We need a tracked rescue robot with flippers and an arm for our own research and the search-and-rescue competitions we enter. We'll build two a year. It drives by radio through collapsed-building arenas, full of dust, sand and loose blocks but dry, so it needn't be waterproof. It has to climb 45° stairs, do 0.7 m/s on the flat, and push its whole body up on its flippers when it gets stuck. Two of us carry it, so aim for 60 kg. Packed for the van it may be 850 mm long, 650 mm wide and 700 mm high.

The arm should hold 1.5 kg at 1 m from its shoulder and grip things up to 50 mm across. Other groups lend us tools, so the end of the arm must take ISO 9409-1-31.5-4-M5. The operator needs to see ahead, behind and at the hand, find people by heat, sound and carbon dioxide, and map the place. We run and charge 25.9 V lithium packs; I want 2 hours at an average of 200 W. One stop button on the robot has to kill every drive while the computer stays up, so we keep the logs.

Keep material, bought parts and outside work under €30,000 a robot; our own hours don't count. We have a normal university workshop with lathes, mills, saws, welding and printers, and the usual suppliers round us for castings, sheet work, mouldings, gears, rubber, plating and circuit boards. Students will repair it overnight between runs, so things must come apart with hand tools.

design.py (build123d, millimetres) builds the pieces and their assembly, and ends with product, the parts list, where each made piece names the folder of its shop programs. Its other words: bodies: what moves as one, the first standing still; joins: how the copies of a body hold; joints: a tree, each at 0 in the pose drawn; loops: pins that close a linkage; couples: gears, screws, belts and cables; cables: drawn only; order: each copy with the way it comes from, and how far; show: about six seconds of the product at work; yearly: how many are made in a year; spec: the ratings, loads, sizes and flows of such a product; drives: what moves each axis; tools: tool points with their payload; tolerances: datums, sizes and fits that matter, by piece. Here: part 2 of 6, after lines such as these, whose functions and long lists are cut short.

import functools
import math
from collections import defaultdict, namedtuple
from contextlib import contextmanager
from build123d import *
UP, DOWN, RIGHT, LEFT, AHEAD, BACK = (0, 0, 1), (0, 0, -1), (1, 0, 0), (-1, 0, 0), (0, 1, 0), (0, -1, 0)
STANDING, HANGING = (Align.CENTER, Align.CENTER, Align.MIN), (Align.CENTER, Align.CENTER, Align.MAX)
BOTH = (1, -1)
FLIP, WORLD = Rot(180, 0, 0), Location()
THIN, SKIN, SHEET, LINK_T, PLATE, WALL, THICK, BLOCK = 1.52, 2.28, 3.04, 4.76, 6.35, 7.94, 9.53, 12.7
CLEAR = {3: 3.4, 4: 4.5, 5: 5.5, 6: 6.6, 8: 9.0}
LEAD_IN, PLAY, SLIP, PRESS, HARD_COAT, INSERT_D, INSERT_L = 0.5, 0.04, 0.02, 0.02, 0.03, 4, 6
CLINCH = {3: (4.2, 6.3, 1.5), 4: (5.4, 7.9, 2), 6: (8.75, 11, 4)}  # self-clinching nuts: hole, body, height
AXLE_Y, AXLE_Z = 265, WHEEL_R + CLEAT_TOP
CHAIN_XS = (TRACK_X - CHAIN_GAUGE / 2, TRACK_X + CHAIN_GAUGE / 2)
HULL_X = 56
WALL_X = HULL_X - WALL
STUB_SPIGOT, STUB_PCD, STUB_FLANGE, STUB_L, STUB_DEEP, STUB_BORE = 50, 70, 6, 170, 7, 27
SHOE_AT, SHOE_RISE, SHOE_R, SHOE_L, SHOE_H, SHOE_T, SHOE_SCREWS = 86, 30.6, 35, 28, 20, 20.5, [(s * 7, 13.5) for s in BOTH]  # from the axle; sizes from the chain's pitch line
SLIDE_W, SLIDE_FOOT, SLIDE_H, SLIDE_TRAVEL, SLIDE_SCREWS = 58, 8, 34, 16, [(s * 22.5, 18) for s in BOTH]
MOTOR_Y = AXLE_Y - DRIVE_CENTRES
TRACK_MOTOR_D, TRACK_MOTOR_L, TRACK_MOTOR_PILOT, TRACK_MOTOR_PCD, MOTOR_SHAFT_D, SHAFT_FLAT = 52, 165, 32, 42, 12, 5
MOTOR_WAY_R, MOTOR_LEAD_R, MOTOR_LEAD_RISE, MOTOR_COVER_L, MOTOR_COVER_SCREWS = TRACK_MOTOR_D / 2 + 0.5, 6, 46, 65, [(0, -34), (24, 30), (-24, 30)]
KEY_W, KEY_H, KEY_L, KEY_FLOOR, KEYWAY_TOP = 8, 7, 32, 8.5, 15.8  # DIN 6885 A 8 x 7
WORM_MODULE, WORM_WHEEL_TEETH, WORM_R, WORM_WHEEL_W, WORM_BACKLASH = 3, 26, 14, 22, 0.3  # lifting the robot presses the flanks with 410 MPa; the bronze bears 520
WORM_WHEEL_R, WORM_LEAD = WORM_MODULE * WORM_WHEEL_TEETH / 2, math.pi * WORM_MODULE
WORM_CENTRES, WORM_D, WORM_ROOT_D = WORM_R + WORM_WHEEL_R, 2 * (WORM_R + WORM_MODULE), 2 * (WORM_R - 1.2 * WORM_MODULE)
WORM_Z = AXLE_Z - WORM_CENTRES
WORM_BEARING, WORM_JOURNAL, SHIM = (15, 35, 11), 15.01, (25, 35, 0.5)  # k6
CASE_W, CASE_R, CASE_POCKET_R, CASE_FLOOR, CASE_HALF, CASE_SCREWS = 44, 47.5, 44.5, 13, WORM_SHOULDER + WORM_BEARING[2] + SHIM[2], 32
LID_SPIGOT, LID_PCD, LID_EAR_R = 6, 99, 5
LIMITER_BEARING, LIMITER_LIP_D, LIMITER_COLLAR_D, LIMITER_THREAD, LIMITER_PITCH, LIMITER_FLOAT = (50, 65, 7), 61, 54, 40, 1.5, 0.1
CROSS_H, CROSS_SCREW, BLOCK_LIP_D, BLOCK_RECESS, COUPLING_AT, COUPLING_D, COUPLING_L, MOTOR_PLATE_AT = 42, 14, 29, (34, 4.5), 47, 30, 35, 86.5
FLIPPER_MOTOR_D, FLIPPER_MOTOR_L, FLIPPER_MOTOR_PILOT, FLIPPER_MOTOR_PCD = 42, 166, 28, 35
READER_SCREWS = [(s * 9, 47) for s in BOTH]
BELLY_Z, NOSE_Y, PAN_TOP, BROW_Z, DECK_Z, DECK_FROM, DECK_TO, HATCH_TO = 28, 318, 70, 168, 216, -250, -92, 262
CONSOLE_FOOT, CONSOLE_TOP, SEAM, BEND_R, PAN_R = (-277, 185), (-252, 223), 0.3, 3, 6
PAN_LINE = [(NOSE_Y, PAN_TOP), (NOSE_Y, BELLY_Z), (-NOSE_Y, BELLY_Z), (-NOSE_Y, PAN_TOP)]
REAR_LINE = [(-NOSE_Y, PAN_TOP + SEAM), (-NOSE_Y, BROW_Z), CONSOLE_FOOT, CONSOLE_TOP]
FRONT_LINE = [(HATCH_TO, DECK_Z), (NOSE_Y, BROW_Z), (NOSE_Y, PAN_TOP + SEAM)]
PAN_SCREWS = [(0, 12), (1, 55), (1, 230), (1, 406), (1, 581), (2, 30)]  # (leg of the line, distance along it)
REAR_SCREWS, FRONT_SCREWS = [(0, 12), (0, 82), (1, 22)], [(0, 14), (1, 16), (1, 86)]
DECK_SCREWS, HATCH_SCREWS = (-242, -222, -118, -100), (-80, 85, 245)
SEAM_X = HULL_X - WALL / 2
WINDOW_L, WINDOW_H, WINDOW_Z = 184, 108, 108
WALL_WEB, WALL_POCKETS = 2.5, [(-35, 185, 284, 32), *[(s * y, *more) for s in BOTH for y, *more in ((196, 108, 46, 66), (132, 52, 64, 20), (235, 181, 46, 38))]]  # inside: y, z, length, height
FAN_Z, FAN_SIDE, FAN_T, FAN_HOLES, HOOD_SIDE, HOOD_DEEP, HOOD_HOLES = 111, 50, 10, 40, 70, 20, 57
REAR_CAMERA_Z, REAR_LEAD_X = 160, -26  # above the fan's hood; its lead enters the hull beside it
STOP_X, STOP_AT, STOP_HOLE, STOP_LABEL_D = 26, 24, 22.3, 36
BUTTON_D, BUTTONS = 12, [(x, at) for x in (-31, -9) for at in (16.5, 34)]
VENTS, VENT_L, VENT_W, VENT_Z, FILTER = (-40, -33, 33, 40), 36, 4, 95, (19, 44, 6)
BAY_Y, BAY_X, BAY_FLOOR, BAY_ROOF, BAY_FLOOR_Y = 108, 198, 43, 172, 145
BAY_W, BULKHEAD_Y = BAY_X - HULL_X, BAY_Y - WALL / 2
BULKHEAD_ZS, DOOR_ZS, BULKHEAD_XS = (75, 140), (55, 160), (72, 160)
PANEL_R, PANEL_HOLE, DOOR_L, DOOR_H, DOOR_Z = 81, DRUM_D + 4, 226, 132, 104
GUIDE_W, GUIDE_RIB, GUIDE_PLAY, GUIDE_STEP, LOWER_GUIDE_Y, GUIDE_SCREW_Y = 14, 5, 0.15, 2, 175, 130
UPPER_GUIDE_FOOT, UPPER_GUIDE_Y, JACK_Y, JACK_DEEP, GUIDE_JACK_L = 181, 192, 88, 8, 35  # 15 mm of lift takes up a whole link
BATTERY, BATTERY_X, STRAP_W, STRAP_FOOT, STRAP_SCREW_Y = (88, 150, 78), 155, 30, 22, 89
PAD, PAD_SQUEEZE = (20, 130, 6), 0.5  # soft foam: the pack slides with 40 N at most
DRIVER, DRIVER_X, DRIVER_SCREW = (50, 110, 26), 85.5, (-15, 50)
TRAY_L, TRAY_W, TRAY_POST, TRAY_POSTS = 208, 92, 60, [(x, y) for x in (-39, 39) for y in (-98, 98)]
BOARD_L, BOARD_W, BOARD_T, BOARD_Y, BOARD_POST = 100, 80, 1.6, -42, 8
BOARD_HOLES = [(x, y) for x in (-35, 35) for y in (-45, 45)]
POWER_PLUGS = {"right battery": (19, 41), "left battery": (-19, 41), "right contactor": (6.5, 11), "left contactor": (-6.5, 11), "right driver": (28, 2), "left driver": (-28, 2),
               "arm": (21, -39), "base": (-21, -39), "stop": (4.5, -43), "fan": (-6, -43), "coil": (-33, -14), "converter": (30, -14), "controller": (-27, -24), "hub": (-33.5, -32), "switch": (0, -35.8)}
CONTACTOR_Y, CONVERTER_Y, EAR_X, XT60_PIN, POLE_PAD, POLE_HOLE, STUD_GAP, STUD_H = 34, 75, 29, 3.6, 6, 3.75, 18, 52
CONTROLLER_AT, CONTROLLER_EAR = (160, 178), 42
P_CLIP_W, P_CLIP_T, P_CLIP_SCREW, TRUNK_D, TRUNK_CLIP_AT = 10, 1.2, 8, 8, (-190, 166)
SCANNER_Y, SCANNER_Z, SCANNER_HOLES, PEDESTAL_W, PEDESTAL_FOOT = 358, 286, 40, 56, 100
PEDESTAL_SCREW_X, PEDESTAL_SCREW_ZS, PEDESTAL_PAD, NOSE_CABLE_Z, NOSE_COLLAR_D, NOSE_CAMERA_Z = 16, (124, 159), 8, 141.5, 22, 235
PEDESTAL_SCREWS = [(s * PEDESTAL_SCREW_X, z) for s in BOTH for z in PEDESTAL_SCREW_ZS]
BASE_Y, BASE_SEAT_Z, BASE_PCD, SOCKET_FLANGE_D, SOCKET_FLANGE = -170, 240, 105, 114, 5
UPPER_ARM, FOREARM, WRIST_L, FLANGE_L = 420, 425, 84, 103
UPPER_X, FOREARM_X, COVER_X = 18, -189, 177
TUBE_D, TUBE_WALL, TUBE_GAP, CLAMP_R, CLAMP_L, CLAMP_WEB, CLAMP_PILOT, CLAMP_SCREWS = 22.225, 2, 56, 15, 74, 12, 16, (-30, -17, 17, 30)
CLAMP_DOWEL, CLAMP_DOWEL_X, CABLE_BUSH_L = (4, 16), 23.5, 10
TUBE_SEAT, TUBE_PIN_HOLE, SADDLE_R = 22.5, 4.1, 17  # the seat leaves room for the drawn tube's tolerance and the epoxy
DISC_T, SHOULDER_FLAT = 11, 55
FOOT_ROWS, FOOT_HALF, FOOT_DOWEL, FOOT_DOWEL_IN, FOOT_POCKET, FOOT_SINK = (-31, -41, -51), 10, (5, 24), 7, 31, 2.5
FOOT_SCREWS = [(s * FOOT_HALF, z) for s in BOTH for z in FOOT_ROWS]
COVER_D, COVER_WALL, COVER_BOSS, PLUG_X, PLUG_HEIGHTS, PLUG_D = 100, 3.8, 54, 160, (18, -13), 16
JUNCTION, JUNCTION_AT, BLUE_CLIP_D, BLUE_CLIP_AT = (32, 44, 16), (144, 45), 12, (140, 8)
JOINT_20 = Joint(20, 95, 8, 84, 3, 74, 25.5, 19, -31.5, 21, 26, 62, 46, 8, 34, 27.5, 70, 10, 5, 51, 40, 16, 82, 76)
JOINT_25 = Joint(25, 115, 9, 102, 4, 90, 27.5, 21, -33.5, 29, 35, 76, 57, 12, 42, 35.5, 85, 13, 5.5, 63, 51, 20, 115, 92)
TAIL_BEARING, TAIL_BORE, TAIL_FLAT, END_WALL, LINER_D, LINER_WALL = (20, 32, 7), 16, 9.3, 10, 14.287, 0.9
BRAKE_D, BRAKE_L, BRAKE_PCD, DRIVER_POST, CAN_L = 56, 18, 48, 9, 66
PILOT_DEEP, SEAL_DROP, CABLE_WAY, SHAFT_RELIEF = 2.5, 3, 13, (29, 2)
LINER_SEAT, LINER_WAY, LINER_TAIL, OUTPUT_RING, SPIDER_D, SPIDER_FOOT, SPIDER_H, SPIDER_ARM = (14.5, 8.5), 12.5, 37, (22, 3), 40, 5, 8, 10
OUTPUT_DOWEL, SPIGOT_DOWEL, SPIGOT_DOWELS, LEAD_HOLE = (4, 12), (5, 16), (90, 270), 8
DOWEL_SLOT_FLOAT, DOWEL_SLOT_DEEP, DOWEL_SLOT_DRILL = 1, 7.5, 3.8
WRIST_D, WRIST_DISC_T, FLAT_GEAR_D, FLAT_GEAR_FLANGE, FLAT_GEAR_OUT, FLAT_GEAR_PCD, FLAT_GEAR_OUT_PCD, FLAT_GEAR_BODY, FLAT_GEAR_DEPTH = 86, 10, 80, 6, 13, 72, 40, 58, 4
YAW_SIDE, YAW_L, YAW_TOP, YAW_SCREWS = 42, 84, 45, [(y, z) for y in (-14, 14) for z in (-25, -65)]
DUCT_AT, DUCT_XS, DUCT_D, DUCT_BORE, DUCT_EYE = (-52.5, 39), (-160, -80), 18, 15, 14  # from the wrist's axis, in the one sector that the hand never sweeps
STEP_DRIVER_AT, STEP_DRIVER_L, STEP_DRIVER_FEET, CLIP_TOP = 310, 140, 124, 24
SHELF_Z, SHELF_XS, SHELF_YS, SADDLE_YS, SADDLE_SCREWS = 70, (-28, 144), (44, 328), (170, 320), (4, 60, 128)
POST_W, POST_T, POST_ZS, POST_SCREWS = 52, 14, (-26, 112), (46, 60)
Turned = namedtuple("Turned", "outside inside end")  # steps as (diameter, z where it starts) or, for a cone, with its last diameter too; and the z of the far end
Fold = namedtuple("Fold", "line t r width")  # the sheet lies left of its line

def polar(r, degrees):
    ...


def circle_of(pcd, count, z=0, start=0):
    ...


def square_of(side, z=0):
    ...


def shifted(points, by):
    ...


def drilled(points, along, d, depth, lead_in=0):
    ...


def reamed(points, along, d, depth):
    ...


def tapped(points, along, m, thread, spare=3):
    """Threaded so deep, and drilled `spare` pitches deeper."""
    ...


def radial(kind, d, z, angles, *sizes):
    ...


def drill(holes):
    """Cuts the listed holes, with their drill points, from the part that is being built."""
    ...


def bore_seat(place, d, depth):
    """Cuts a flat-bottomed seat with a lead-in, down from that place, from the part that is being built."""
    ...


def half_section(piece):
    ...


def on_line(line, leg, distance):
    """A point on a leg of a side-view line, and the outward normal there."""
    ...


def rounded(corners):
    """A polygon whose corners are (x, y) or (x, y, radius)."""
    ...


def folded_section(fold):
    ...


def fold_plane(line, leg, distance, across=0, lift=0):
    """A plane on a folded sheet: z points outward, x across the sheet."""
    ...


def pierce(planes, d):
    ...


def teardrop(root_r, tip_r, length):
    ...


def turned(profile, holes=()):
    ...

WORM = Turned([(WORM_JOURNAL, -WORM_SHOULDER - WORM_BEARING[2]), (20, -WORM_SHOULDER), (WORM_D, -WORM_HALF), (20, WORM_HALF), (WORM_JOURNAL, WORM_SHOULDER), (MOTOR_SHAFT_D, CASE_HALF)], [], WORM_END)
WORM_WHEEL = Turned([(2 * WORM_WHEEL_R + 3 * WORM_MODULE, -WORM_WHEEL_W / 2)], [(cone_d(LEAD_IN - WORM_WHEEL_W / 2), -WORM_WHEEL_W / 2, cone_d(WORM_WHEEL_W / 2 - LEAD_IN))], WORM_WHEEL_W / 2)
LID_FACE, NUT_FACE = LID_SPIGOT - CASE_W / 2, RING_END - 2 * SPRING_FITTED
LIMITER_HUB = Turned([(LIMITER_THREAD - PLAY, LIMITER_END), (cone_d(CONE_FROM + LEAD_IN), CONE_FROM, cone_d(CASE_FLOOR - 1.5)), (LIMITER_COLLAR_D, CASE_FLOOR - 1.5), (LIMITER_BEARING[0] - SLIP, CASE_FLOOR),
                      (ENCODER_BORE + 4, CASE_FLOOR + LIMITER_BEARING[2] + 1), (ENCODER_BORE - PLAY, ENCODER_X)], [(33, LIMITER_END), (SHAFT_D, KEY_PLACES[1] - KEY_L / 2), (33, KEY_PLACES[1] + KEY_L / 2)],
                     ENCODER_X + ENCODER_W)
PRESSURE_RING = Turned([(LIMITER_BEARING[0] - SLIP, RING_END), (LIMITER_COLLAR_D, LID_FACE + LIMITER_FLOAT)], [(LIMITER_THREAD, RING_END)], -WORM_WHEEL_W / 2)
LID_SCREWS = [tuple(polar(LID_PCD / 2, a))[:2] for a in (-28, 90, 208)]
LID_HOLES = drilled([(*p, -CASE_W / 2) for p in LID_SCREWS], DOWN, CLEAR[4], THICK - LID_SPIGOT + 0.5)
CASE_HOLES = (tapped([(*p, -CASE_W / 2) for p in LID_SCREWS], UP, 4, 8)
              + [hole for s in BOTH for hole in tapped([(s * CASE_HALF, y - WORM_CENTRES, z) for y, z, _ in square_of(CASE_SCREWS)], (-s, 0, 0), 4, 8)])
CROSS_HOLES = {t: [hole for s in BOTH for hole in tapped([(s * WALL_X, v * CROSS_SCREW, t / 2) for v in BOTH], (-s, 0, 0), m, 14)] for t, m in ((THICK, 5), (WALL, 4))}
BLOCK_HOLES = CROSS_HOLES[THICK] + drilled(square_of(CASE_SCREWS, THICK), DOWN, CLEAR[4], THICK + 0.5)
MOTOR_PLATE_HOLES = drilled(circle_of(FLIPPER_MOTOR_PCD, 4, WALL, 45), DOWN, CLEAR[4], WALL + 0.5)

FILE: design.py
def make_worm():
    """One start, right-handed."""
    slope, crest = math.tan(math.radians(20)), WORM_D / 2 + 0.5
    floor, mouth = (WORM_LEAD / 4 + (r - WORM_R) * slope for r in (WORM_ROOT_D / 2, crest))
    groove = Face(Wire.make_polygon([(WORM_ROOT_D / 2, 0, -floor), (crest, 0, -mouth), (crest, 0, mouth), (WORM_ROOT_D / 2, 0, floor)]))
    turn = Solid.sweep(groove, Edge.make_helix(WORM_LEAD, WORM_LEAD, WORM_R), is_frenet=True)
    with BuildPart() as worm:
        revolve(half_section(WORM).rotate(Axis.Z, 90), Axis.Z)
        for k in range(-3, 3):
            add(turn.moved(Pos(0, 0, k * WORM_LEAD)), mode=Mode.SUBTRACT, clean=False)
        with Locations((SHAFT_FLAT, 0, COUPLING_AT)):
            Box(WORM_D, WORM_D, WORM_D, align=(Align.MIN, Align.CENTER, Align.MIN), mode=Mode.SUBTRACT)
    return worm.part


def hobbed_flank(r, z, side):
    """Where the worm's thread, rolling past, leaves a flank of the gap that lies on +x."""
    angles = []
    for turn in range(-40, 41):
        x, y, _ = polar(r, turn)
        reach, wrap = math.hypot(WORM_CENTRES - x, z), math.atan2(z, WORM_CENTRES - x)
        if reach < WORM_D / 2 + WORM_MODULE / 4:
            half = WORM_LEAD / 4 + WORM_BACKLASH / 2 - (reach - WORM_R) * math.tan(math.radians(20))
            angles.append(turn - math.degrees((y - wrap * WORM_MODULE / 2 - side * half) / WORM_WHEEL_R))
    return polar(r, max(angles) if side > 0 else min(angles)) + Vector(0, 0, z)


def hobbed_gap(z):
    root = WORM_CENTRES - math.sqrt((WORM_R + 1.2 * WORM_MODULE) ** 2 - z ** 2)
    high = min(2.5 * WORM_MODULE, WORM_WHEEL_R + 2 * WORM_MODULE - root)
    ahead, behind = ([hobbed_flank(root + high * k / 4, z, side) for k in range(5)] for side in BOTH)
    return Wire([Edge.make_line(behind[0], ahead[0]), Edge.make_spline(ahead, parameters=range(5)), Edge.make_line(ahead[-1], behind[-1]), Edge.make_spline(behind[::-1], parameters=range(5))])


def make_worm_wheel():
    """Rim and teeth are throated round the worm; a tooth lies on +x."""
    gap = Solid.make_loft([hobbed_gap(k * (WORM_WHEEL_W + 1) / 4) for k in range(-2, 3)])
    with BuildPart() as wheel:
        revolve(half_section(WORM_WHEEL), Axis.Z)
        Torus(WORM_CENTRES, WORM_R - WORM_MODULE, mode=Mode.SUBTRACT)
        with PolarLocations(0, WORM_WHEEL_TEETH, 180 / WORM_WHEEL_TEETH):
            add(gap, mode=Mode.SUBTRACT)
    return wheel.part


def make_limiter_hub():
    with BuildPart() as hub:
        revolve(half_section(LIMITER_HUB), Axis.Z)
        Box(KEYWAY_TOP, KEY_W, 3 * CASE_W, align=(Align.MIN, Align.CENTER, Align.CENTER), mode=Mode.SUBTRACT)
    return hub.part


def make_pressure_ring():
    return turned(PRESSURE_RING)


def case_outline(foot):
    """Round the wheel, with three ears for the lid; the case has a foot round the worm too."""
    with BuildSketch(mode=Mode.PRIVATE) as shape:
        Circle(CASE_R)
        with Locations(*LID_SCREWS):
            Circle(LID_EAR_R)
        if foot:
            Rectangle(2 * CASE_HALF, WORM_CENTRES + CROSS_H / 2, align=(Align.CENTER, Align.MAX))
        necks = [v for v in shape.vertices() if min(math.dist((v.X, v.Y), p) for p in LID_SCREWS) < LID_EAR_R + 0.01
                 and (math.hypot(v.X, v.Y) < CASE_R + 0.01 or abs(abs(v.X) - CASE_HALF) < 0.01)]
        fillet(necks, 3.5)
    return shape.sketch


def make_gear_case():
    """Filled with synthetic worm gear grease; its four sealed bearings keep it in."""
    with BuildPart() as case:
        extrude(case_outline(foot=True), CASE_W / 2, both=True)
        bore_seat(Pos(0, 0, -CASE_W / 2) * FLIP, 2 * CASE_POCKET_R, CASE_W / 2 + CASE_FLOOR)
        bore_seat(Pos(0, 0, CASE_FLOOR) * FLIP, LIMITER_BEARING[1] - PRESS, LIMITER_BEARING[2])
        Hole(LIMITER_LIP_D / 2)
        for s in BOTH:
            bore_seat(Plane((s * CASE_HALF, -WORM_CENTRES, 0), z_dir=(s, 0, 0)).location, WORM_BEARING[1] + SLIP, CASE_HALF + 1)
        drill(CASE_HOLES)
    return case.part


def make_gear_lid():
    with BuildPart() as lid:
        extrude(case_outline(foot=False).moved(Pos(0, 0, -CASE_W / 2)), LID_SPIGOT - THICK)
        with Locations((0, 0, LID_FACE)):
            Cylinder(CASE_POCKET_R - PLAY / 2, LID_SPIGOT, align=HANGING)
        chamfer(lid.faces().sort_by(Axis.Z)[-1].edges(), LEAD_IN)
        bore_seat(Pos(0, 0, LID_FACE), LIMITER_BEARING[1] - PRESS, LIMITER_BEARING[2])
        Cylinder(LIMITER_LIP_D / 2, 2 * CASE_W, mode=Mode.SUBTRACT)
        drill(LID_HOLES)
    return lid.part


def make_bearing_block():
    """Caps a worm bearing, over a shim that is picked to leave 0.02 of end play, and carries the case between the walls."""
    with BuildPart() as block:
        Box(2 * WALL_X, CROSS_H, THICK, align=STANDING)
        with Locations((0, 0, THICK)):
            CounterBoreHole(BLOCK_LIP_D / 2, BLOCK_RECESS[0] / 2, BLOCK_RECESS[1])
        drill(BLOCK_HOLES)
    return block.part


def make_motor_plate():
    with BuildPart() as plate:
        Box(2 * WALL_X, CROSS_H, WALL, align=STANDING)
        Hole(FLIPPER_MOTOR_PILOT / 2)
        drill(MOTOR_PLATE_HOLES + CROSS_HOLES[WALL])
    return plate.part


# ---------------------------------------------------------------- hull
# The walls and skins are drawn in the side view: x is the robot's y, y is its z.
PAN, REAR_WALL, FRONT_WALL = (Fold(line, SKIN, r, 2 * HULL_X) for line, r in ((PAN_LINE, PAN_R), (REAR_LINE, BEND_R), (FRONT_LINE, BEND_R)))
SKIN_SCREWS = [(PAN_LINE, PAN_SCREWS), (REAR_LINE, REAR_SCREWS), (FRONT_LINE, FRONT_SCREWS)]
BLOCK_YS = [end * AXLE_Y + s * (CASE_HALF + THICK / 2) for end in BOTH for s in BOTH]
BLOCK_POINTS = [(y, WORM_Z + v * CROSS_SCREW) for y in BLOCK_YS for v in BOTH]
MOTOR_PLATE_POINTS = [(end * (AXLE_Y - MOTOR_PLATE_AT - WALL / 2), WORM_Z + v * CROSS_SCREW) for end in BOTH for v in BOTH]
BULKHEAD_POINTS, DOOR_POINTS = ([(s * BULKHEAD_Y, z) for s in BOTH for z in heights] for heights in (BULKHEAD_ZS, DOOR_ZS))
CONTROLLER_POINTS = [(CONTROLLER_AT[0] + s * CONTROLLER_EAR, CONTROLLER_AT[1]) for s in BOTH]


def wall_bores(side):
    """(y, z, diameter) of the seats for the two stubs and this side's track motor."""
    return [(AXLE_Y, AXLE_Z, STUB_SPIGOT), (-AXLE_Y, AXLE_Z, STUB_SPIGOT), (side * MOTOR_Y, AXLE_Z, TRACK_MOTOR_PILOT)]


def wall_holes(side):
    holes = tapped([(y, DECK_Z, 0) for y in DECK_SCREWS + HATCH_SCREWS], BACK, 4, 10)
    for line, screws in SKIN_SCREWS:
        holes += [tapped([point], -normal, 4, 10)[0] for point, normal in (on_line(line, *at) for at in screws)]
    motor = [Vector(side * MOTOR_Y, AXLE_Z) + p for p in circle_of(TRACK_MOTOR_PCD, 4, WALL / 2, 45)]
    holes += drilled(motor + [(*p, WALL / 2) for p in BLOCK_POINTS], DOWN, CLEAR[5], WALL + 1)
    holes += tapped([(side * (AXLE_Y - SHOE_AT) + y, AXLE_Z + SHOE_RISE + z, WALL / 2) for y, z in SLIDE_SCREWS], DOWN, 5, WALL + 2)
    holes += tapped([(*p, WALL / 2) for p in CONTROLLER_POINTS + shifted(MOTOR_COVER_SCREWS, (-side * MOTOR_Y, AXLE_Z))], DOWN, 3, WALL + 1)
    for end in BOTH:
        axle = Vector(end * AXLE_Y, AXLE_Z, WALL / 2)
        holes += tapped([axle + p for p in circle_of(STUB_PCD, 6)], DOWN, 6, WALL + 2)
        if side > 0:
            holes += tapped([axle + p for p in READER_SCREWS], DOWN, 3, WALL + 1)
    if side > 0:
        holes += tapped([(TRUNK_CLIP_AT[0], TRUNK_CLIP_AT[1] + TRUNK_D / 2 + P_CLIP_SCREW, WALL / 2)], DOWN, 4, WALL + 1.5)
    return holes


def motor_way(wall=0):
    return teardrop(MOTOR_WAY_R + wall, MOTOR_LEAD_R + wall, MOTOR_LEAD_RISE).rotate(Axis.Z, 90)


def wall_outline(side):
    way_through = motor_way()
    with BuildSketch(mode=Mode.PRIVATE) as shape:
        add(rounded([(NOSE_Y, BELLY_Z, PAN_R + 1), (-NOSE_Y, BELLY_Z, PAN_R + 1), (-NOSE_Y, BROW_Z, BEND_R + 1), (*CONSOLE_FOOT, BEND_R + 1), CONSOLE_TOP,
                     (DECK_FROM - SEAM, CONSOLE_TOP[1]), (DECK_FROM - SEAM, DECK_Z), (HATCH_TO, DECK_Z), (NOSE_Y, BROW_Z, BEND_R + 1)]))
        with Locations((0, WINDOW_Z)):
            RectangleRounded(WINDOW_L, WINDOW_H, 15, mode=Mode.SUBTRACT)
        with Locations((-side * MOTOR_Y, AXLE_Z)):  # the other side's motor passes through, and its lead comes back above it
            add(way_through, mode=Mode.SUBTRACT)
    return shape.sketch


WALL_SMALL_HOLES = drilled([(*p, WALL / 2) for p in MOTOR_PLATE_POINTS + BULKHEAD_POINTS], DOWN, CLEAR[4], WALL + 1)


def wall_pockets():
    return [rounded([(y + u * length / 2, z + v * height / 2, 8) for u, v in ((1, 1), (-1, 1), (-1, -1), (1, -1))]) for y, z, length, height in WALL_POCKETS]


def hull_wall(side):
    with BuildPart() as wall:
        extrude(wall_outline(side), WALL / 2, both=True)
        for y, z, d in wall_bores(side):
            with Locations((y, z)):
                Hole(d / 2)
        for pocket in wall_pockets():
            extrude(pocket.moved(Pos(0, 0, side * (WALL / 2 - WALL_WEB))), -side * WALL, mode=Mode.SUBTRACT)
        drill(wall_holes(side) + WALL_SMALL_HOLES)
    return wall.part


def make_right_wall():
    return hull_wall(1)


def make_left_wall():
    return hull_wall(-1)


def seam_planes(line, screws):
    return [fold_plane(line, *at, s * SEAM_X, SKIN) for at in screws for s in BOTH]


FAN_PLANE = fold_plane(REAR_LINE, 0, FAN_Z - REAR_LINE[0][1], 0, SKIN)
REAR_CAMERA_PLANE, REAR_LEAD_PLANE = (fold_plane(REAR_LINE, 0, REAR_CAMERA_Z - REAR_LINE[0][1], x, SKIN) for x in (0, REAR_LEAD_X))
STOP_PLANE = fold_plane(REAR_LINE, 2, STOP_AT, STOP_X, SKIN)
BUTTON_PLANES = [fold_plane(REAR_LINE, 2, at, x, SKIN) for x, at in BUTTONS]
FAN_SCREWS = [(s * FAN_HOLES / 2, s * FAN_HOLES / 2, 0) for s in BOTH]
REAR_NUTS = {3: FAN_SCREWS, 4: square_of(HOOD_HOLES)}
NUT_BAR_HOLES = tapped([(0, PLATE / 2, s * PEDESTAL_SCREW_X) for s in BOTH], BACK, 4, PLATE + 1.5)


def make_floor_pan():
    with BuildPart() as pan:
        extrude(folded_section(PAN), HULL_X, both=True)
        pierce(seam_planes(PAN_LINE, PAN_SCREWS) + [fold_plane(PAN_LINE, 1, NOSE_Y - y, x) for x, y in TRAY_POSTS], CLEAR[4])
    return pan.part


def make_rear_wall():
    """Its top leg is the console."""
    with BuildPart() as wall:
        extrude(folded_section(REAR_WALL), HULL_X, both=True)
        pierce(seam_planes(REAR_LINE, REAR_SCREWS), CLEAR[4])
        pierce([FAN_PLANE], FAN_SIDE - 3)
        pierce([REAR_LEAD_PLANE], LEAD_HOLE)
        pierce([REAR_CAMERA_PLANE.shift_origin(REAR_CAMERA_PLANE.from_local_coords((*p, 0))) for p in PAIR], CLEAR[3])
        pierce([STOP_PLANE], STOP_HOLE)  # IEC 60947-5-1, 22 mm
        pierce(BUTTON_PLANES, BUTTON_D + 0.2)
        for m, points in REAR_NUTS.items():
            pierce([FAN_PLANE.shift_origin(FAN_PLANE.from_local_coords(p)) for p in points], CLINCH[m][0])
    return wall.part


def make_front_wall():
    with BuildPart() as wall:
        extrude(folded_section(FRONT_WALL), HULL_X, both=True)
        pierce(seam_planes(FRONT_LINE, FRONT_SCREWS), CLEAR[4])
        pierce([fold_plane(FRONT_LINE, 1, BROW_Z - NOSE_CABLE_Z)], NOSE_COLLAR_D + 0.6)
        pierce([fold_plane(FRONT_LINE, 1, BROW_Z - z, x) for x, z in PEDESTAL_SCREWS], CLEAR[4])
        with BuildSketch(*[fold_plane(FRONT_LINE, 1, BROW_Z - VENT_Z, x) for x in VENTS]):
            SlotOverall(VENT_L, VENT_W, rotation=90)
        extrude(amount=SKIN, mode=Mode.SUBTRACT)
    return wall.part


def make_nut_bar():
    """Behind the front wall: takes the pedestal's screws, and spreads a knock to the side walls."""
    with BuildPart() as bar:
        Box(BLOCK, PLATE, 2 * WALL_X - 2)
        drill(NUT_BAR_HOLES)
    return bar.part


def make_hatch():
    with BuildPart() as hatch:
        with BuildSketch():
            with Locations((0, (DECK_TO + HATCH_TO) / 2)):
                RectangleRounded(2 * HULL_X, HATCH_TO - DECK_TO - 2 * SEAM, 1)
            with Locations(*[(s * SEAM_X, y) for s in BOTH for y in HATCH_SCREWS]):
                Circle(CLEAR[4] / 2, mode=Mode.SUBTRACT)
        extrude(amount=SKIN)
    return hatch.part


HOOD_WALL, EAR_T = 2.4, 3


def make_fan_hood():
    """Open downward, so that the air leaves and rain stays out."""
    with BuildPart() as hood:
        with BuildSketch():
            RectangleRounded(HOOD_SIDE, HOOD_SIDE, 6)
        extrude(amount=HOOD_DEEP)
        chamfer(hood.faces().sort_by(Axis.Z)[-1].edges(), 1.5)
        with BuildSketch():
            RectangleRounded(FAN_SIDE + 1, FAN_SIDE + 1, 4)
            with Locations(*[(x, -HOOD_SIDE / 2) for x in (-16, -8, 0, 8, 16)]):
                Rectangle(5.5, HOOD_SIDE / 2)
        extrude(amount=HOOD_DEEP - HOOD_WALL, mode=Mode.SUBTRACT)
        with GridLocations(HOOD_HOLES, HOOD_HOLES, 2, 2):
            Hole(CLEAR[4] / 2)
    return hood.part


def make_motor_cover():
    """Closes the hull over a track motor's brake, encoder and lead"""
    with BuildPart() as cover:
        extrude(motor_way(HOOD_WALL), MOTOR_COVER_L)
        fillet(cover.faces().sort_by(Axis.Z)[-1].edges(), HOOD_WALL)
        with BuildSketch():
            for x, y in MOTOR_COVER_SCREWS:
                SlotCenterPoint((x / 2, y / 2), (x, y), 10)
        extrude(amount=EAR_T)
        extrude(motor_way(), MOTOR_COVER_L - HOOD_WALL, mode=Mode.SUBTRACT)
        with Locations(*MOTOR_COVER_SCREWS):
            Hole(CLEAR[3] / 2)
    return cover.part


def make_filter_mat():
    """Open-cell foam behind a pair of vents"""
    with BuildPart() as mat:
        Box(*FILTER, align=STANDING)
    return mat.part


# ---------------------------------------------------------------- battery bays and tray
BULKHEAD_HOLES = (tapped([(HULL_X, z, 0) for z in BULKHEAD_ZS], RIGHT, 4, 10) + tapped([(BAY_X, z, 0) for z in BULKHEAD_ZS + DOOR_ZS], LEFT, 4, 10)
                  + tapped([(x, BAY_FLOOR, 0) for x in BULKHEAD_XS], AHEAD, 4, 10) + tapped([(x, BAY_ROOF, 0) for x in BULKHEAD_XS], BACK, 4, 10))
BULKHEAD_RIM, BULKHEAD_WEB = 16, 2
BAY_POINTS = [(x, s * BULKHEAD_Y) for x in BULKHEAD_XS for s in BOTH]
GUIDE_POINTS, JACK_POINTS = ([(x, s * y) for x in CHAIN_XS for s in BOTH] for y in (GUIDE_SCREW_Y, JACK_Y))
STRAP_POINTS = [(BATTERY_X, s * STRAP_SCREW_Y) for s in BOTH]
DRIVER_POINTS = [(DRIVER_X + DRIVER_SCREW[0], s * DRIVER_SCREW[1]) for s in BOTH]
BAY_FLOOR_HOLES = tapped([(*p, 0) for p in STRAP_POINTS + DRIVER_POINTS], DOWN, 3, SHEET + 1.5)
STRAP_HALF, STRAP_H = BATTERY[1] / 2 + 0.5, BATTERY[2] + PAD[2] - PAD_SQUEEZE
STRAP = Fold([(-STRAP_HALF - STRAP_FOOT, 0), (-STRAP_HALF, 0), (-STRAP_HALF, STRAP_H), (STRAP_HALF, STRAP_H), (STRAP_HALF, 0), (STRAP_HALF + STRAP_FOOT, 0)], THIN, 2, STRAP_W)
EAR_POINTS = [(s * EAR_X, y) for y in (CONTACTOR_Y, CONVERTER_Y) for s in BOTH]
TRAY_HOLES = tapped([(x, y, SHEET) for x, y in EAR_POINTS + [(x, y + BOARD_Y) for x, y in BOARD_HOLES]], DOWN, 3, SHEET + 1)


def make_bulkhead():
    with BuildPart() as bulkhead:
        with Locations((HULL_X + BAY_W / 2, (BAY_FLOOR + BAY_ROOF) / 2)):
            Box(BAY_W, BAY_ROOF - BAY_FLOOR, WALL)
        with BuildSketch(Plane.XY.offset(WALL / 2)):
            with Locations((HULL_X + BAY_W / 2, (BAY_FLOOR + BAY_ROOF) / 2)):
                RectangleRounded(BAY_W - 2 * BULKHEAD_RIM, BAY_ROOF - BAY_FLOOR - 2 * BULKHEAD_RIM, 10)
        extrude(amount=BULKHEAD_WEB - WALL, mode=Mode.SUBTRACT)
        drill(BULKHEAD_HOLES)
    return bulkhead.part


def make_bay_floor():
    with BuildPart() as floor:
        with BuildSketch():
            with Locations((HULL_X + BAY_W / 2, 0)):
                RectangleRounded(BAY_W - 2 * SEAM, 2 * BAY_FLOOR_Y, 3)
            with Locations(*BAY_POINTS):
                Circle(CLEAR[4] / 2, mode=Mode.SUBTRACT)
            with Locations(*GUIDE_POINTS):
                Circle(CLEAR[3] / 2, mode=Mode.SUBTRACT)
        extrude(amount=-SHEET)
        drill(BAY_FLOOR_HOLES)
    return floor.part


def make_bay_roof():
    with BuildPart() as roof:
        with BuildSketch():
            with Locations((HULL_X + BAY_W / 2, 0)):
                RectangleRounded(BAY_W - 2 * SEAM, 2 * BAY_Y + 4, 3)
            with Locations(*BAY_POINTS):
                Circle(CLEAR[4] / 2, mode=Mode.SUBTRACT)
            with Locations(*JACK_POINTS):
                Circle(CLINCH[6][0] / 2, mode=Mode.SUBTRACT)
        extrude(amount=SKIN)
    return roof.part


def make_side_panel():
    with BuildPart() as panel:
        with BuildSketch():
            with Locations((0, AXLE_Z)):
                SlotCenterToCenter(2 * AXLE_Y, 2 * PANEL_R)
                with Locations((AXLE_Y, 0), (-AXLE_Y, 0)):
                    Circle(PANEL_HOLE / 2, mode=Mode.SUBTRACT)
            with Locations((0, DOOR_Z)):  # the battery slides out here, and a spanner reaches the jack screws
                RectangleRounded(WINDOW_L, DOOR_H - 6, 4, mode=Mode.SUBTRACT)
            with Locations(*BULKHEAD_POINTS, *DOOR_POINTS):
                Circle(CLEAR[4] / 2, mode=Mode.SUBTRACT)
        extrude(amount=THIN)
    return panel.part


def make_battery_door():
    with BuildPart() as door:
        with BuildSketch():
            with Locations((0, DOOR_Z)):
                RectangleRounded(DOOR_L, DOOR_H, 5)
            with Locations(*DOOR_POINTS):
                Circle(CLEAR[4] / 2, mode=Mode.SUBTRACT)
            with Locations(*BULKHEAD_POINTS):  # clears the heads of the panel's screws
                Circle(4.5, mode=Mode.SUBTRACT)
        extrude(amount=THIN)
    return door.part


def make_battery_strap():
    with BuildPart() as strap:
        extrude(folded_section(STRAP), STRAP_W / 2, both=True)
        pierce([Plane((s * STRAP_SCREW_Y, 0, 0), z_dir=AHEAD) for s in BOTH], CLEAR[3])
    return strap.part


def make_battery_pad():
    with BuildPart() as pad:
        Box(*PAD, align=STANDING)
    return pad.part


def make_electronics_tray():
    with BuildPart() as tray:
        with BuildSketch():
            RectangleRounded(TRAY_W, TRAY_L, 4)
            with Locations(*TRAY_POSTS):
                Circle(CLEAR[4] / 2, mode=Mode.SUBTRACT)
            with Locations((0, BOARD_Y)):
                RectangleRounded(BOARD_W - 24, BOARD_L - 16, 8, mode=Mode.SUBTRACT)
        extrude(amount=SHEET)
        drill(TRAY_HOLES)
    return tray.part


# The pedestal stands on the front wall's face: x is the robot's, y forward from that face, z up from the floor.
PEDESTAL_WALL, PEDESTAL_DEEP, SCANNER_REACH = 4, 66, SCANNER_Y - NOSE_Y - SKIN
CAMERA_SIDE, CAMERA_DEEP, CAMERA_HOLES = 26, 22, 16


def make_scanner_pedestal():
    """A channel that is open to the front, where the driving camera looks out."""
    with BuildPart() as pedestal:
        with BuildSketch(Plane.YZ):
            add(rounded([(0, PEDESTAL_FOOT), (18, PEDESTAL_FOOT, 6), (PEDESTAL_DEEP - 14, SCANNER_Z - 90, 40), (PEDESTAL_DEEP - 14, SCANNER_Z - 34, 15), (PEDESTAL_DEEP, SCANNER_Z - 16, 10),
                         (PEDESTAL_DEEP, SCANNER_Z), (0, SCANNER_Z)]))
        extrude(amount=PEDESTAL_W / 2, both=True)
        with Locations((0, PEDESTAL_WALL, SCANNER_Z - PEDESTAL_WALL)):
            Box(PEDESTAL_W - 2 * PEDESTAL_WALL, PEDESTAL_DEEP, SCANNER_Z, align=(Align.CENTER, Align.MIN, Align.MAX), mode=Mode.SUBTRACT)
        with Locations((0, PEDESTAL_PAD / 2, NOSE_CABLE_Z)):
            Box(PEDESTAL_W, PEDESTAL_PAD, 2 * (NOSE_CABLE_Z - PEDESTAL_FOOT))
        with Locations(Plane((0, 0, NOSE_CABLE_Z), z_dir=BACK)):  # the collar lines the cables' hole in the wall
            Cylinder(NOSE_COLLAR_D / 2, 2 * SKIN, align=STANDING)
        drill(drilled([(x, 0, z) for x, z in PEDESTAL_SCREWS], AHEAD, CLEAR[4], PEDESTAL_PAD + 1) + drilled([(0, -2 * SKIN, NOSE_CABLE_Z)], AHEAD, NOSE_COLLAR_D - 4, 2 * PEDESTAL_PAD)
              + drilled([(s * CAMERA_HOLES / 2, 0, NOSE_CAMERA_Z) for s in BOTH], AHEAD, CLEAR[3], PEDESTAL_WALL + 1)
              + drilled([Vector(0, SCANNER_REACH) + p for p in square_of(SCANNER_HOLES, SCANNER_Z)], DOWN, CLEAR[3], PEDESTAL_WALL + 1))
    return pedestal.part


def make_power_board():
    with BuildPart() as board:
        with BuildSketch():
            Rectangle(BOARD_W, BOARD_L)
            with Locations(*BOARD_HOLES):
                Circle(1.6, mode=Mode.SUBTRACT)
            with Locations(POWER_PLUGS["right contactor"], POWER_PLUGS["left contactor"]), Locations((0, POLE_PAD), (0, -POLE_PAD)):  # the contactor's leads are soldered in
                Circle(POLE_HOLE / 2, mode=Mode.SUBTRACT)
        extrude(amount=BOARD_T)
    return board.part


# ---------------------------------------------------------------- base, shoulder and elbow joints
def stack_z(j):
    """Lower face of the motor's stack."""
    return j.low + 3.8 - j.rotor_screw


def wall_z(j):
    """Inner face of the housing's end wall."""
    return stack_z(j) - j.coil - 3.8


def back_z(j):
    return wall_z(j) - END_WALL


def spigot_z(j):
    return wall_z(j) + 4 if j.size == 20 else -56


def flange_bolts(j, z=0):
    return circle_of(j.pcd, 12, z, 15)


def output_bolts(j, z=0):
    return circle_of(j.out_pcd, j.out_count, z, 180 / j.out_count)


def output_pins(pcd, z=0):
    return circle_of(pcd, 2, z, 90)


def output_dowels(pcd, z):
    """Seats of the two dowels in a reducer's output."""
    return reamed(output_pins(pcd, z), DOWN, OUTPUT_DOWEL[0] - PRESS, 6.5)


def dowel_slots(pcd, z=0):
    """A link takes those dowels in radial slots: its pilot alone centres it, and they keep it from turning."""
    with BuildSketch(Plane.XY.offset(z), mode=Mode.PRIVATE) as slots:
        with Locations(*output_pins(pcd)):
            SlotCenterToCenter(DOWEL_SLOT_FLOAT, OUTPUT_DOWEL[0] + SLIP, rotation=90)
    return slots.sketch


def pin_z(j):
    """Where the radial screws and dowels enter the end wall."""
    return back_z(j) + END_WALL / 2

def liner_length(j):
    return j.out_z + LINER_SEAT[1] - back_z(j) + LINER_TAIL


def housing_profile(j):
    outside = [(j.spigot - PLAY, back_z(j)), (j.barrel, spigot_z(j))] + ([(j.od, -9)] if j.barrel < j.od else [(j.od - 2, -22), (j.od, -19)])
    return Turned(outside, [(TAIL_BEARING[1] - PRESS, back_z(j)), (28, back_z(j) + TAIL_BEARING[2]), (j.stator - 3, wall_z(j)), (j.stator + 0.06, stack_z(j)), (j.body, -j.depth - 0.5)], 0)


def spigot_holes(j):
    return radial(tapped, j.spigot, pin_z(j), range(0, 360, 60) if j.size == 20 else COVER_SCREWS, 4, 7)


def housing_holes(j):
    holes = tapped(flange_bolts(j), DOWN, j.screw, 10) + tapped(circle_of(BRAKE_PCD, 3, back_z(j), 90), UP, 3, END_WALL + 1) + spigot_holes(j)
    holes += drilled([polar(31, 30) + Vector(0, 0, back_z(j))], UP, 5, END_WALL + 0.5)  # motor leads
    if j.size == 20:
        return holes + radial(reamed, j.spigot, pin_z(j), SPIGOT_DOWELS, SPIGOT_DOWEL[0] - PRESS, SPIGOT_DOWEL[1] / 2 + 1.5)
    return (holes + tapped([(x, -SHOULDER_FLAT, z) for x, z in FOOT_SCREWS], AHEAD, 5, 9.8, spare=1.6)
            + reamed([(0, -SHOULDER_FLAT, z) for z in FOOT_ROWS[::2]], AHEAD, FOOT_DOWEL[0] - PRESS, FOOT_DOWEL_IN + 2))


def rotor_shaft_profile(j):
    tail = back_z(j) - BRAKE_L - 6
    return Turned([(TAIL_BEARING[0] - PLAY, tail), (j.rotor_bore - PLAY, stack_z(j)), (j.rotor_bore + 3, stack_z(j) + j.stack)], [(TAIL_BORE, tail), (j.in_d, j.low)], j.low + 3)


def rotor_shaft_holes(j):
    return drilled(circle_of(j.in_pcd, 6, j.low), DOWN, CLEAR[3], j.rotor_screw - 3)


def clamp_seat(z, along, thickness):
    """Threads and dowel holes, right through, where a tube clamp is screwed on."""
    return tapped([(x, 0, z) for x in CLAMP_SCREWS], along, 5, thickness + 2) + reamed([(s * CLAMP_DOWEL_X, 0, z) for s in BOTH], along, CLAMP_DOWEL[0] - PRESS, thickness + 2)


def make_joint_housing(j):
    with BuildPart() as housing:
        revolve(half_section(housing_profile(j)), Axis.Z)
        if j.size == 25:  # the shoulder stands on this flat
            with Locations((0, -SHOULDER_FLAT)):
                Box(j.od, j.od, 2 * j.od, align=(Align.CENTER, Align.MAX, Align.CENTER), mode=Mode.SUBTRACT)
        drill(housing_holes(j))
    return housing.part


def make_rotor_shaft(j):
    with BuildPart() as shaft:
        revolve(half_section(rotor_shaft_profile(j)), Axis.Z)
        with Locations((TAIL_FLAT, 0, back_z(j) - 1)):  # the flat drives the brake's disc
            Box(j.od, j.od, j.od, align=(Align.MIN, Align.CENTER, Align.MAX), mode=Mode.SUBTRACT)
        drill(rotor_shaft_holes(j))
    return shaft.part


DECK_TOP = DECK_Z + WALL
TURNTABLE_Z = BASE_SEAT_Z + JOINT_20.out_z - PILOT_DEEP
SHOULDER_Z = TURNTABLE_Z + BLOCK + PLATE + SHOULDER_FLAT
SHOULDER_X = UPPER_X + CLAMP_R + DISC_T + JOINT_25.out_z
ELBOW_X = UPPER_X - CLAMP_R - CAN_L + spigot_z(JOINT_20)
SPOOL_L = ELBOW_X - JOINT_20.out_z - FOREARM_X - CLAMP_R
WRIST_X = FOREARM_X + CLAMP_R + WRIST_DISC_T + FLAT_GEAR_OUT
HAND_X = WRIST_X + THICK + YAW_SIDE / 2
FLAT_GEAR_SEAT = FLAT_GEAR_DEPTH + 0.3
CLAMP_POINTS = [(x, 0) for x in CLAMP_SCREWS]

SOCKET_Z, SOCKET_D = DECK_TOP - BASE_SEAT_Z, 88
SOCKET = Turned([(SOCKET_D - PLAY, back_z(JOINT_20) - 1), (SOCKET_FLANGE_D, SOCKET_Z)], [(JOINT_20.spigot, back_z(JOINT_20) - 1), (JOINT_20.barrel + 0.1, spigot_z(JOINT_20))], SOCKET_Z + SOCKET_FLANGE)
SOCKET_HOLES = (drilled(circle_of(BASE_PCD, 6, SOCKET.end, 30), DOWN, CLEAR[5], SOCKET_FLANGE + 0.5) + radial(drilled, SOCKET_D, pin_z(JOINT_20), range(0, 360, 60), CLEAR[4], 7)
                + radial(reamed, SOCKET_D, pin_z(JOINT_20), SPIGOT_DOWELS, SPIGOT_DOWEL[0] + SLIP, 8))
DECK_POINTS = [(s * SEAM_X, y - BASE_Y) for s in BOTH for y in DECK_SCREWS]
DECK_HOLES = drilled([(*p, WALL) for p in DECK_POINTS], DOWN, CLEAR[4], WALL + 0.5) + tapped(circle_of(BASE_PCD, 6, WALL, 30), DOWN, 5, WALL + 2)
CAN_D, CAN_FLOOR, CAN_LEAD_Z, CAN_LEAD_ANGLE = 82, 9, 21, 150
CAN_PIN_Z = CAN_L + pin_z(JOINT_20) - spigot_z(JOINT_20)
CAN = Turned([(CLAMP_PILOT - PLAY, -2), (CAN_D, 0)], [(CABLE_WAY, -2), (JOINT_20.spigot, CAN_FLOOR)], CAN_L)
CAN_HOLES = (clamp_seat(0, UP, CAN_FLOOR) + radial(drilled, CAN_D, CAN_PIN_Z, range(0, 360, 60), CLEAR[4], 4) + radial(reamed, CAN_D, CAN_PIN_Z, SPIGOT_DOWELS, SPIGOT_DOWEL[0] + SLIP, 5)
             + radial(drilled, CAN_D, CAN_LEAD_Z, [CAN_LEAD_ANGLE], LEAD_HOLE, 4))
LINER_STEPS = [(LINER_SEAT[0], SHAFT_RELIEF[1]), (LINER_WAY, LINER_SEAT[1])]
SPOOL_FOOT, SPOOL_HEAD = 7, 9
SPOOL = Turned([(72, -PILOT_DEEP), (28, SPOOL_FOOT), (72, SPOOL_L - SPOOL_HEAD), (CLAMP_PILOT - PLAY, SPOOL_L)],
               [(JOINT_20.out_d, -PILOT_DEEP), (SHAFT_RELIEF[0], 0), *LINER_STEPS], SPOOL_L + 2)
SPOOL_HOLES = (drilled(output_bolts(JOINT_20), UP, CLEAR[4], SPOOL_FOOT + 0.5) + drilled(output_bolts(JOINT_20, SPOOL_L), DOWN, 8, SPOOL_HEAD + 0.5)
               + clamp_seat(SPOOL_L, DOWN, SPOOL_HEAD) + drilled(output_pins(JOINT_20.out_pcd), UP, DOWEL_SLOT_DRILL, SPOOL_FOOT + 0.5))
SHOULDER_DISC = Turned([(COVER_D, -6), (CLAMP_PILOT - PLAY, DISC_T)], [(JOINT_25.body + 2, -6), (JOINT_25.out_d, -PILOT_DEEP), (38, 0), *LINER_STEPS], DISC_T + 2)
SHOULDER_DISC_HOLES = (drilled(output_bolts(JOINT_25, DISC_T), DOWN, CLEAR[4], DISC_T + 0.5) + clamp_seat(DISC_T, DOWN, DISC_T)
                       + drilled(output_pins(JOINT_25.out_pcd), UP, DOWEL_SLOT_DRILL, DISC_T + 0.5))
WRIST_BOLTS = circle_of(FLAT_GEAR_OUT_PCD, 8, WRIST_DISC_T, 22.5)
WRIST_DISC = Turned([(WRIST_D, -PILOT_DEEP), (CLAMP_PILOT - PLAY, WRIST_DISC_T)], [(50, -PILOT_DEEP), (CABLE_WAY, 0)], WRIST_DISC_T + 2)
WRIST_DISC_HOLES = (drilled(WRIST_BOLTS, DOWN, CLEAR[3], WRIST_DISC_T + 0.5) + clamp_seat(WRIST_DISC_T, DOWN, WRIST_DISC_T + PILOT_DEEP)
                    + drilled(output_pins(FLAT_GEAR_OUT_PCD), UP, DOWEL_SLOT_DRILL, WRIST_DISC_T + 0.5))
SINK_4, SINK_3 = (8, 4.2), (6.5, 4)  # counterbores: diameter, depth


def sink(points, d, depth):
    with Locations(*points):
        Cylinder(d / 2, 2 * depth, mode=Mode.SUBTRACT)


def make_base_deck():
    with BuildPart() as deck:
        with Locations((0, (DECK_FROM + DECK_TO) / 2 - BASE_Y)):
            Box(2 * HULL_X, DECK_TO - DECK_FROM, WALL, align=STANDING)
        Hole(SOCKET_D / 2)
        drill(DECK_HOLES)
    return deck.part


def make_base_socket():
    return turned(SOCKET, SOCKET_HOLES)


def make_elbow_can():
    return turned(CAN, CAN_HOLES)


def make_elbow_spool():
    with BuildPart() as spool:
        add(turned(SPOOL, SPOOL_HOLES))
        extrude(dowel_slots(JOINT_20.out_pcd), DOWEL_SLOT_DEEP, mode=Mode.SUBTRACT)
    return spool.part


def make_shoulder_disc():
    with BuildPart() as disc:
        add(turned(SHOULDER_DISC, SHOULDER_DISC_HOLES))
        sink(output_bolts(JOINT_25, DISC_T), *SINK_4)
        extrude(dowel_slots(JOINT_25.out_pcd), DOWEL_SLOT_DEEP, mode=Mode.SUBTRACT)
    return disc.part


def make_wrist_disc():
    with BuildPart() as disc:
        add(turned(WRIST_DISC, WRIST_DISC_HOLES))
        sink(WRIST_BOLTS, *SINK_3)
        extrude(dowel_slots(FLAT_GEAR_OUT_PCD), DOWEL_SLOT_DEEP, mode=Mode.SUBTRACT)
    return disc.part


def make_cable_liner():
    """Keeps the cables off the spinning rotor shaft, and brings the link's own angle back to the driver's second reader."""
    return ring(LINER_D, LINER_D - 2 * LINER_WALL, liner_length(JOINT_20))


def make_encoder_tube():
    return ring(LINER_D, LINER_D - 2 * LINER_WALL, liner_length(JOINT_25))


def make_liner_spider():
    """Stands on the driver's three screws; the liner's free end runs in it."""
    with BuildPart() as spider:
        with BuildSketch(Plane.XY.offset(SPIDER_FOOT)):
            Circle(SPIDER_D / 2)
            for x, y, _ in circle_of(BRAKE_PCD, 3, 0, -90):
                SlotCenterPoint((x / 2, y / 2), (x, y), SPIDER_ARM)
        extrude(amount=SPIDER_H - SPIDER_FOOT)
        with PolarLocations(BRAKE_PCD / 2, 3, -90):
            Cylinder(SPIDER_ARM / 2, SPIDER_FOOT, align=STANDING)
            Hole(CLEAR[3] / 2)
        sink(circle_of(BRAKE_PCD, 3, SPIDER_H, -90), SINK_3[0], SPIDER_H - SPIDER_FOOT)
        bore_seat(Pos(0, 0, SPIDER_FOOT) * FLIP, LINER_D + 0.3, SPIDER_H)
    return spider.part


FOOT_POINTS = [(SHOULDER_X - z, y) for y, z in FOOT_SCREWS]
FOOT_PINS = [(SHOULDER_X - z, 0) for z in FOOT_ROWS[::2]]
TURNTABLE_R, TURNTABLE_END, TURNTABLE_SINK = 35.5, 124, 4
TURNTABLE_HOLES = (drilled(output_bolts(JOINT_20, BLOCK), DOWN, CLEAR[4], BLOCK + 0.5) + drilled([(*p, BLOCK) for p in FOOT_POINTS], DOWN, CLEAR[5], BLOCK + 0.5)
                   + drilled([(0, 0, BLOCK)], DOWN, LINER_WAY, BLOCK, LEAD_IN) + drilled(output_pins(JOINT_20.out_pcd, PILOT_DEEP), UP, DOWEL_SLOT_DRILL, BLOCK - PILOT_DEEP + 0.5)
                   + reamed([(*p, BLOCK) for p in FOOT_PINS], DOWN, FOOT_DOWEL[0] + SLIP, BLOCK))


def make_turntable():
    with BuildPart() as table:
        with BuildSketch():
            Circle(TURNTABLE_R)
            add(rounded([(0, TURNTABLE_R), (0, -TURNTABLE_R), (SHOULDER_X, -24, 40), (TURNTABLE_END, -24, 8), (TURNTABLE_END, TURNTABLE_R, 8)]))
        extrude(amount=BLOCK)
        bore_seat(FLIP, JOINT_20.out_d, PILOT_DEEP)
        sink([(0, 0, PILOT_DEEP)], *SHAFT_RELIEF)
        bore_seat(Pos(0, 0, PILOT_DEEP + SHAFT_RELIEF[1]) * FLIP, LINER_SEAT[0], LINER_SEAT[1] - SHAFT_RELIEF[1])
        with BuildSketch():
            with Locations((SHOULDER_X - FOOT_ROWS[1], 0)):
                RectangleRounded(FOOT_POCKET, FOOT_POCKET, 5)
        extrude(amount=FOOT_SINK, mode=Mode.SUBTRACT)
        sink(output_bolts(JOINT_20, BLOCK), SINK_4[0], TURNTABLE_SINK)
        drill(TURNTABLE_HOLES)
        extrude(dowel_slots(JOINT_20.out_pcd, PILOT_DEEP), DOWEL_SLOT_DEEP, mode=Mode.SUBTRACT)
    return table.part


PAIR = [(s * CAMERA_HOLES / 2, 0) for s in BOTH]
GUARD_HOLES = (drilled([(*p, PLATE) for p in FOOT_POINTS + FOOT_PINS], DOWN, CLEAR[5], PLATE + 0.5) + drilled([(JUNCTION_AT[0] + x, JUNCTION_AT[1], PLATE) for x, _ in PAIR], DOWN, CLEAR[3], PLATE + 0.5)
               + tapped([(BLUE_CLIP_AT[0] + BLUE_CLIP_D / 2 + P_CLIP_SCREW, BLUE_CLIP_AT[1], PLATE)], DOWN, 4, PLATE + 1.5))


def make_shoulder_guard():
    """Keeps the cables and the cover off the track."""
    with BuildPart() as guard:
        with BuildSketch():
            add(rounded([(SHOULDER_X + 2, -30, 3), (COVER_X + 5, -30, 3), (COVER_X + 5, 70, 3), (SHOULDER_X + 2, 70, 3)]))
        extrude(amount=PLATE)
        drill(GUARD_HOLES)
    return guard.part


COVER_END = SHOULDER_X - COVER_X
VENT_D, COVER_FACET, COVER_SINK, COVER_SCREWS = 16, 33, 1.6, (0, 60, 120)


def make_shoulder_cover():
    """In the joint's frame: the boss with the two sockets points ahead, along -x."""
    def outline(inset):
        with BuildSketch(mode=Mode.PRIVATE) as shape:
            Circle(COVER_D / 2 - inset)
            add(rounded([(0, 38 - inset), (inset - COVER_BOSS, 38 - inset, 9 - inset), (inset - COVER_BOSS, inset - 32, 9 - inset), (0, inset - 32)]))
        return shape.sketch

    facet = Plane((0, COVER_FACET, COVER_END), x_dir=RIGHT, z_dir=(0, *tuple(polar(1, -60))[:2]))
    with BuildPart() as hollow:
        extrude(outline(COVER_WALL).moved(Pos(0, 0, COVER_END + COVER_WALL)), -COVER_END)
        split(bisect_by=facet.offset(-COVER_WALL), keep=Keep.BOTTOM)
    with BuildPart() as cover:
        extrude(outline(0).moved(Pos(0, 0, COVER_END)), spigot_z(JOINT_25) - COVER_END)
        fillet(cover.faces().sort_by(Axis.Z)[0].edges(), 1.5)
        split(bisect_by=facet, keep=Keep.BOTTOM)
        add(hollow.part, mode=Mode.SUBTRACT)
        drill(drilled([(0, 0, COVER_END)], UP, VENT_D, COVER_WALL + 1) + radial(drilled, COVER_D, pin_z(JOINT_25), COVER_SCREWS, CLEAR[4], 5)
              + drilled([(-COVER_BOSS, h, SHOULDER_X - PLUG_X) for h in PLUG_HEIGHTS], RIGHT, PLUG_D + 0.4, COVER_WALL + 0.5))
        sink([Plane(polar(COVER_D / 2, a) + Vector(0, 0, pin_z(JOINT_25)), z_dir=polar(1, a)) for a in COVER_SCREWS], SINK_4[0], COVER_SINK)
    return cover.part


# ---------------------------------------------------------------- links
# A clamp lies along x; its flat face looks up, with the two tubes side by side along y.
CLAMP_BORES = drilled([(CLAMP_L / 2, s * TUBE_GAP / 2, 0) for s in BOTH], LEFT, TUBE_SEAT, CLAMP_L + 2, LEAD_IN)
CLAMP_SET_HOLES = tapped([(0, s * TUBE_GAP / 2, -CLAMP_R) for s in BOTH], UP, 4, 6)
CLAMP_HOLES = (drilled([(x, 0, CLAMP_R) for x in CLAMP_SCREWS], DOWN, CLEAR[5], CLAMP_WEB + 1) + reamed([(0, 0, CLAMP_R)], DOWN, CLAMP_PILOT, CLAMP_WEB + 2)
               + reamed([(s * CLAMP_DOWEL_X, 0, CLAMP_R) for s in BOTH], DOWN, CLAMP_DOWEL[0] + SLIP, CLAMP_WEB + 2) + CLAMP_SET_HOLES)


def make_tube_clamp():
    tip, waist, web = TUBE_GAP / 2 + CLAMP_R, TUBE_GAP / 2 - CLAMP_R, CLAMP_R - CLAMP_WEB
    half = [(tip, CLAMP_R, 10), (tip, -CLAMP_R, 14), (waist, -CLAMP_R, 12), (waist, web, 5)]
    with BuildPart() as clamp:
        with BuildSketch(Plane.YZ):
            add(rounded(half + [(-y, z, r) for y, z, r in half[::-1]]))
        extrude(amount=CLAMP_L / 2, both=True)
        drill(CLAMP_BORES)
        for s in BOTH:
            bore_seat(Plane((-CLAMP_L / 2, s * TUBE_GAP / 2, 0), z_dir=LEFT).location, TUBE_SEAT, 2 * LEAD_IN)
        drill(CLAMP_HOLES)
    return clamp.part


def tube_holes(*places):
    """(distance from the first joint's axis, angle): the tips of the clamps' and saddles' screws stand in them, and fix the link's length."""
    return [hole for at, angle in places for hole in radial(drilled, TUBE_D, CLAMP_L / 2 + at, [angle], TUBE_PIN_HOLE, TUBE_WALL + 1)]


UPPER_TUBE_HOLES, FOREARM_TUBE_HOLES = tube_holes((0, 180), (UPPER_ARM, 0), *[(y, 90) for y in SADDLE_YS]), tube_holes((0, 180), (FOREARM, 180))


def arm_tube(length, holes):
    with BuildPart() as tube:
        add(ring(TUBE_D, TUBE_D - 2 * TUBE_WALL, length + CLAMP_L))
        drill(holes)
    return tube.part


def make_upper_arm_tube():
    return arm_tube(UPPER_ARM, UPPER_TUBE_HOLES)


def make_forearm_tube():
    return arm_tube(FOREARM, FOREARM_TUBE_HOLES)


def make_cable_duct():
    """Takes the wrist's cables across the plane in which the hand swings. Its eye is bonded to the lower tube."""
    eye = Plane((-DUCT_BORE / 2 - 0.5, TUBE_GAP / 2 - DUCT_AT[1], FOREARM_X - DUCT_XS[0]), x_dir=UP, z_dir=LEFT)
    reach, drop = DUCT_XS[0] - FOREARM_X, DUCT_AT[1] - TUBE_GAP / 2
    with BuildPart() as duct:
        Cylinder(DUCT_D / 2, DUCT_XS[1] - DUCT_XS[0], align=STANDING)
        Hole(DUCT_BORE / 2)
        fillet(duct.edges().filter_by(GeomType.CIRCLE).group_by(SortBy.RADIUS)[0], 0.8)
        with BuildSketch(eye):
            Circle(CLAMP_R)
            Polygon((0, -10), (reach + 2, drop - 4), (reach + 30, drop - 4), (reach + 30, drop + 3), (0, drop + 3), align=None)
        extrude(amount=DUCT_EYE)
        bore_seat(eye.offset(DUCT_EYE).location, TUBE_SEAT, DUCT_EYE + 1)
    return duct.part


def cable_bush(hole, bore):
    """Sits flush in a hole, and keeps a flexing cable off its edge."""
    with BuildPart() as bush:
        Cylinder(hole / 2 - 0.1, CABLE_BUSH_L, align=HANGING)
        Hole(bore / 2)
        fillet(bush.edges().filter_by(GeomType.CIRCLE).group_by(SortBy.RADIUS)[0], 1)
    return bush.part


def make_tube_bush():
    return cable_bush(TUBE_D - 2 * TUBE_WALL, CABLE_WAY + 2)


def make_clamp_bush():
    return cable_bush(CLAMP_PILOT, CABLE_WAY)


def make_flange_bush():
    return cable_bush(LEAD_HOLE, 5)


SADDLE_END = SHELF_XS[1] + 1
SADDLE_PIN, = tapped([(UPPER_X, -TUBE_GAP / 2 - SADDLE_R, 0)], AHEAD, 4, 8)
SADDLE_HOLES = (drilled([(UPPER_X, s * TUBE_GAP / 2, WALL / 2) for s in BOTH], DOWN, TUBE_SEAT, WALL + 1, LEAD_IN) + tapped([(x, SHELF_Z, 0) for x in SADDLE_SCREWS], BACK, 4, 7.5, spare=2)
                + tapped([(SADDLE_END, z, 0) for z in POST_SCREWS], LEFT, 4, 7.5, spare=2) + [SADDLE_PIN])
CLIP_HOLES = drilled([(0, 0, -WALL / 2)], UP, TUBE_SEAT, WALL + 1, LEAD_IN) + tapped([(s * 10, CLIP_TOP, 0) for s in BOTH], BACK, 3, 7)


def saddle_outline():
    low = -TUBE_GAP / 2 - SADDLE_R
    with BuildSketch(mode=Mode.PRIVATE) as shape:
        add(rounded([(UPPER_X - SADDLE_R, low, 15), (UPPER_X + SADDLE_R, low, 15), (UPPER_X + SADDLE_R, -6, 10), (SADDLE_END, POST_SCREWS[0] - 7, 3), (SADDLE_END, SHELF_Z), (SHELF_XS[0] + 4, SHELF_Z),
                     (SHELF_XS[0] + 4, SHELF_Z - 14, 3), (UPPER_X - SADDLE_R, 36, 10)]))
        add(rounded([(UPPER_X + 19, 6, 5), (SADDLE_END - 22, 42, 5), (SADDLE_END - 22, SHELF_Z - 13, 5), (UPPER_X + 19, SHELF_Z - 13, 5)]), mode=Mode.SUBTRACT)
    return shape.sketch


def make_shelf_saddle():
    with BuildPart() as saddle:
        extrude(saddle_outline(), WALL / 2, both=True)
        drill(SADDLE_HOLES)
    return saddle.part
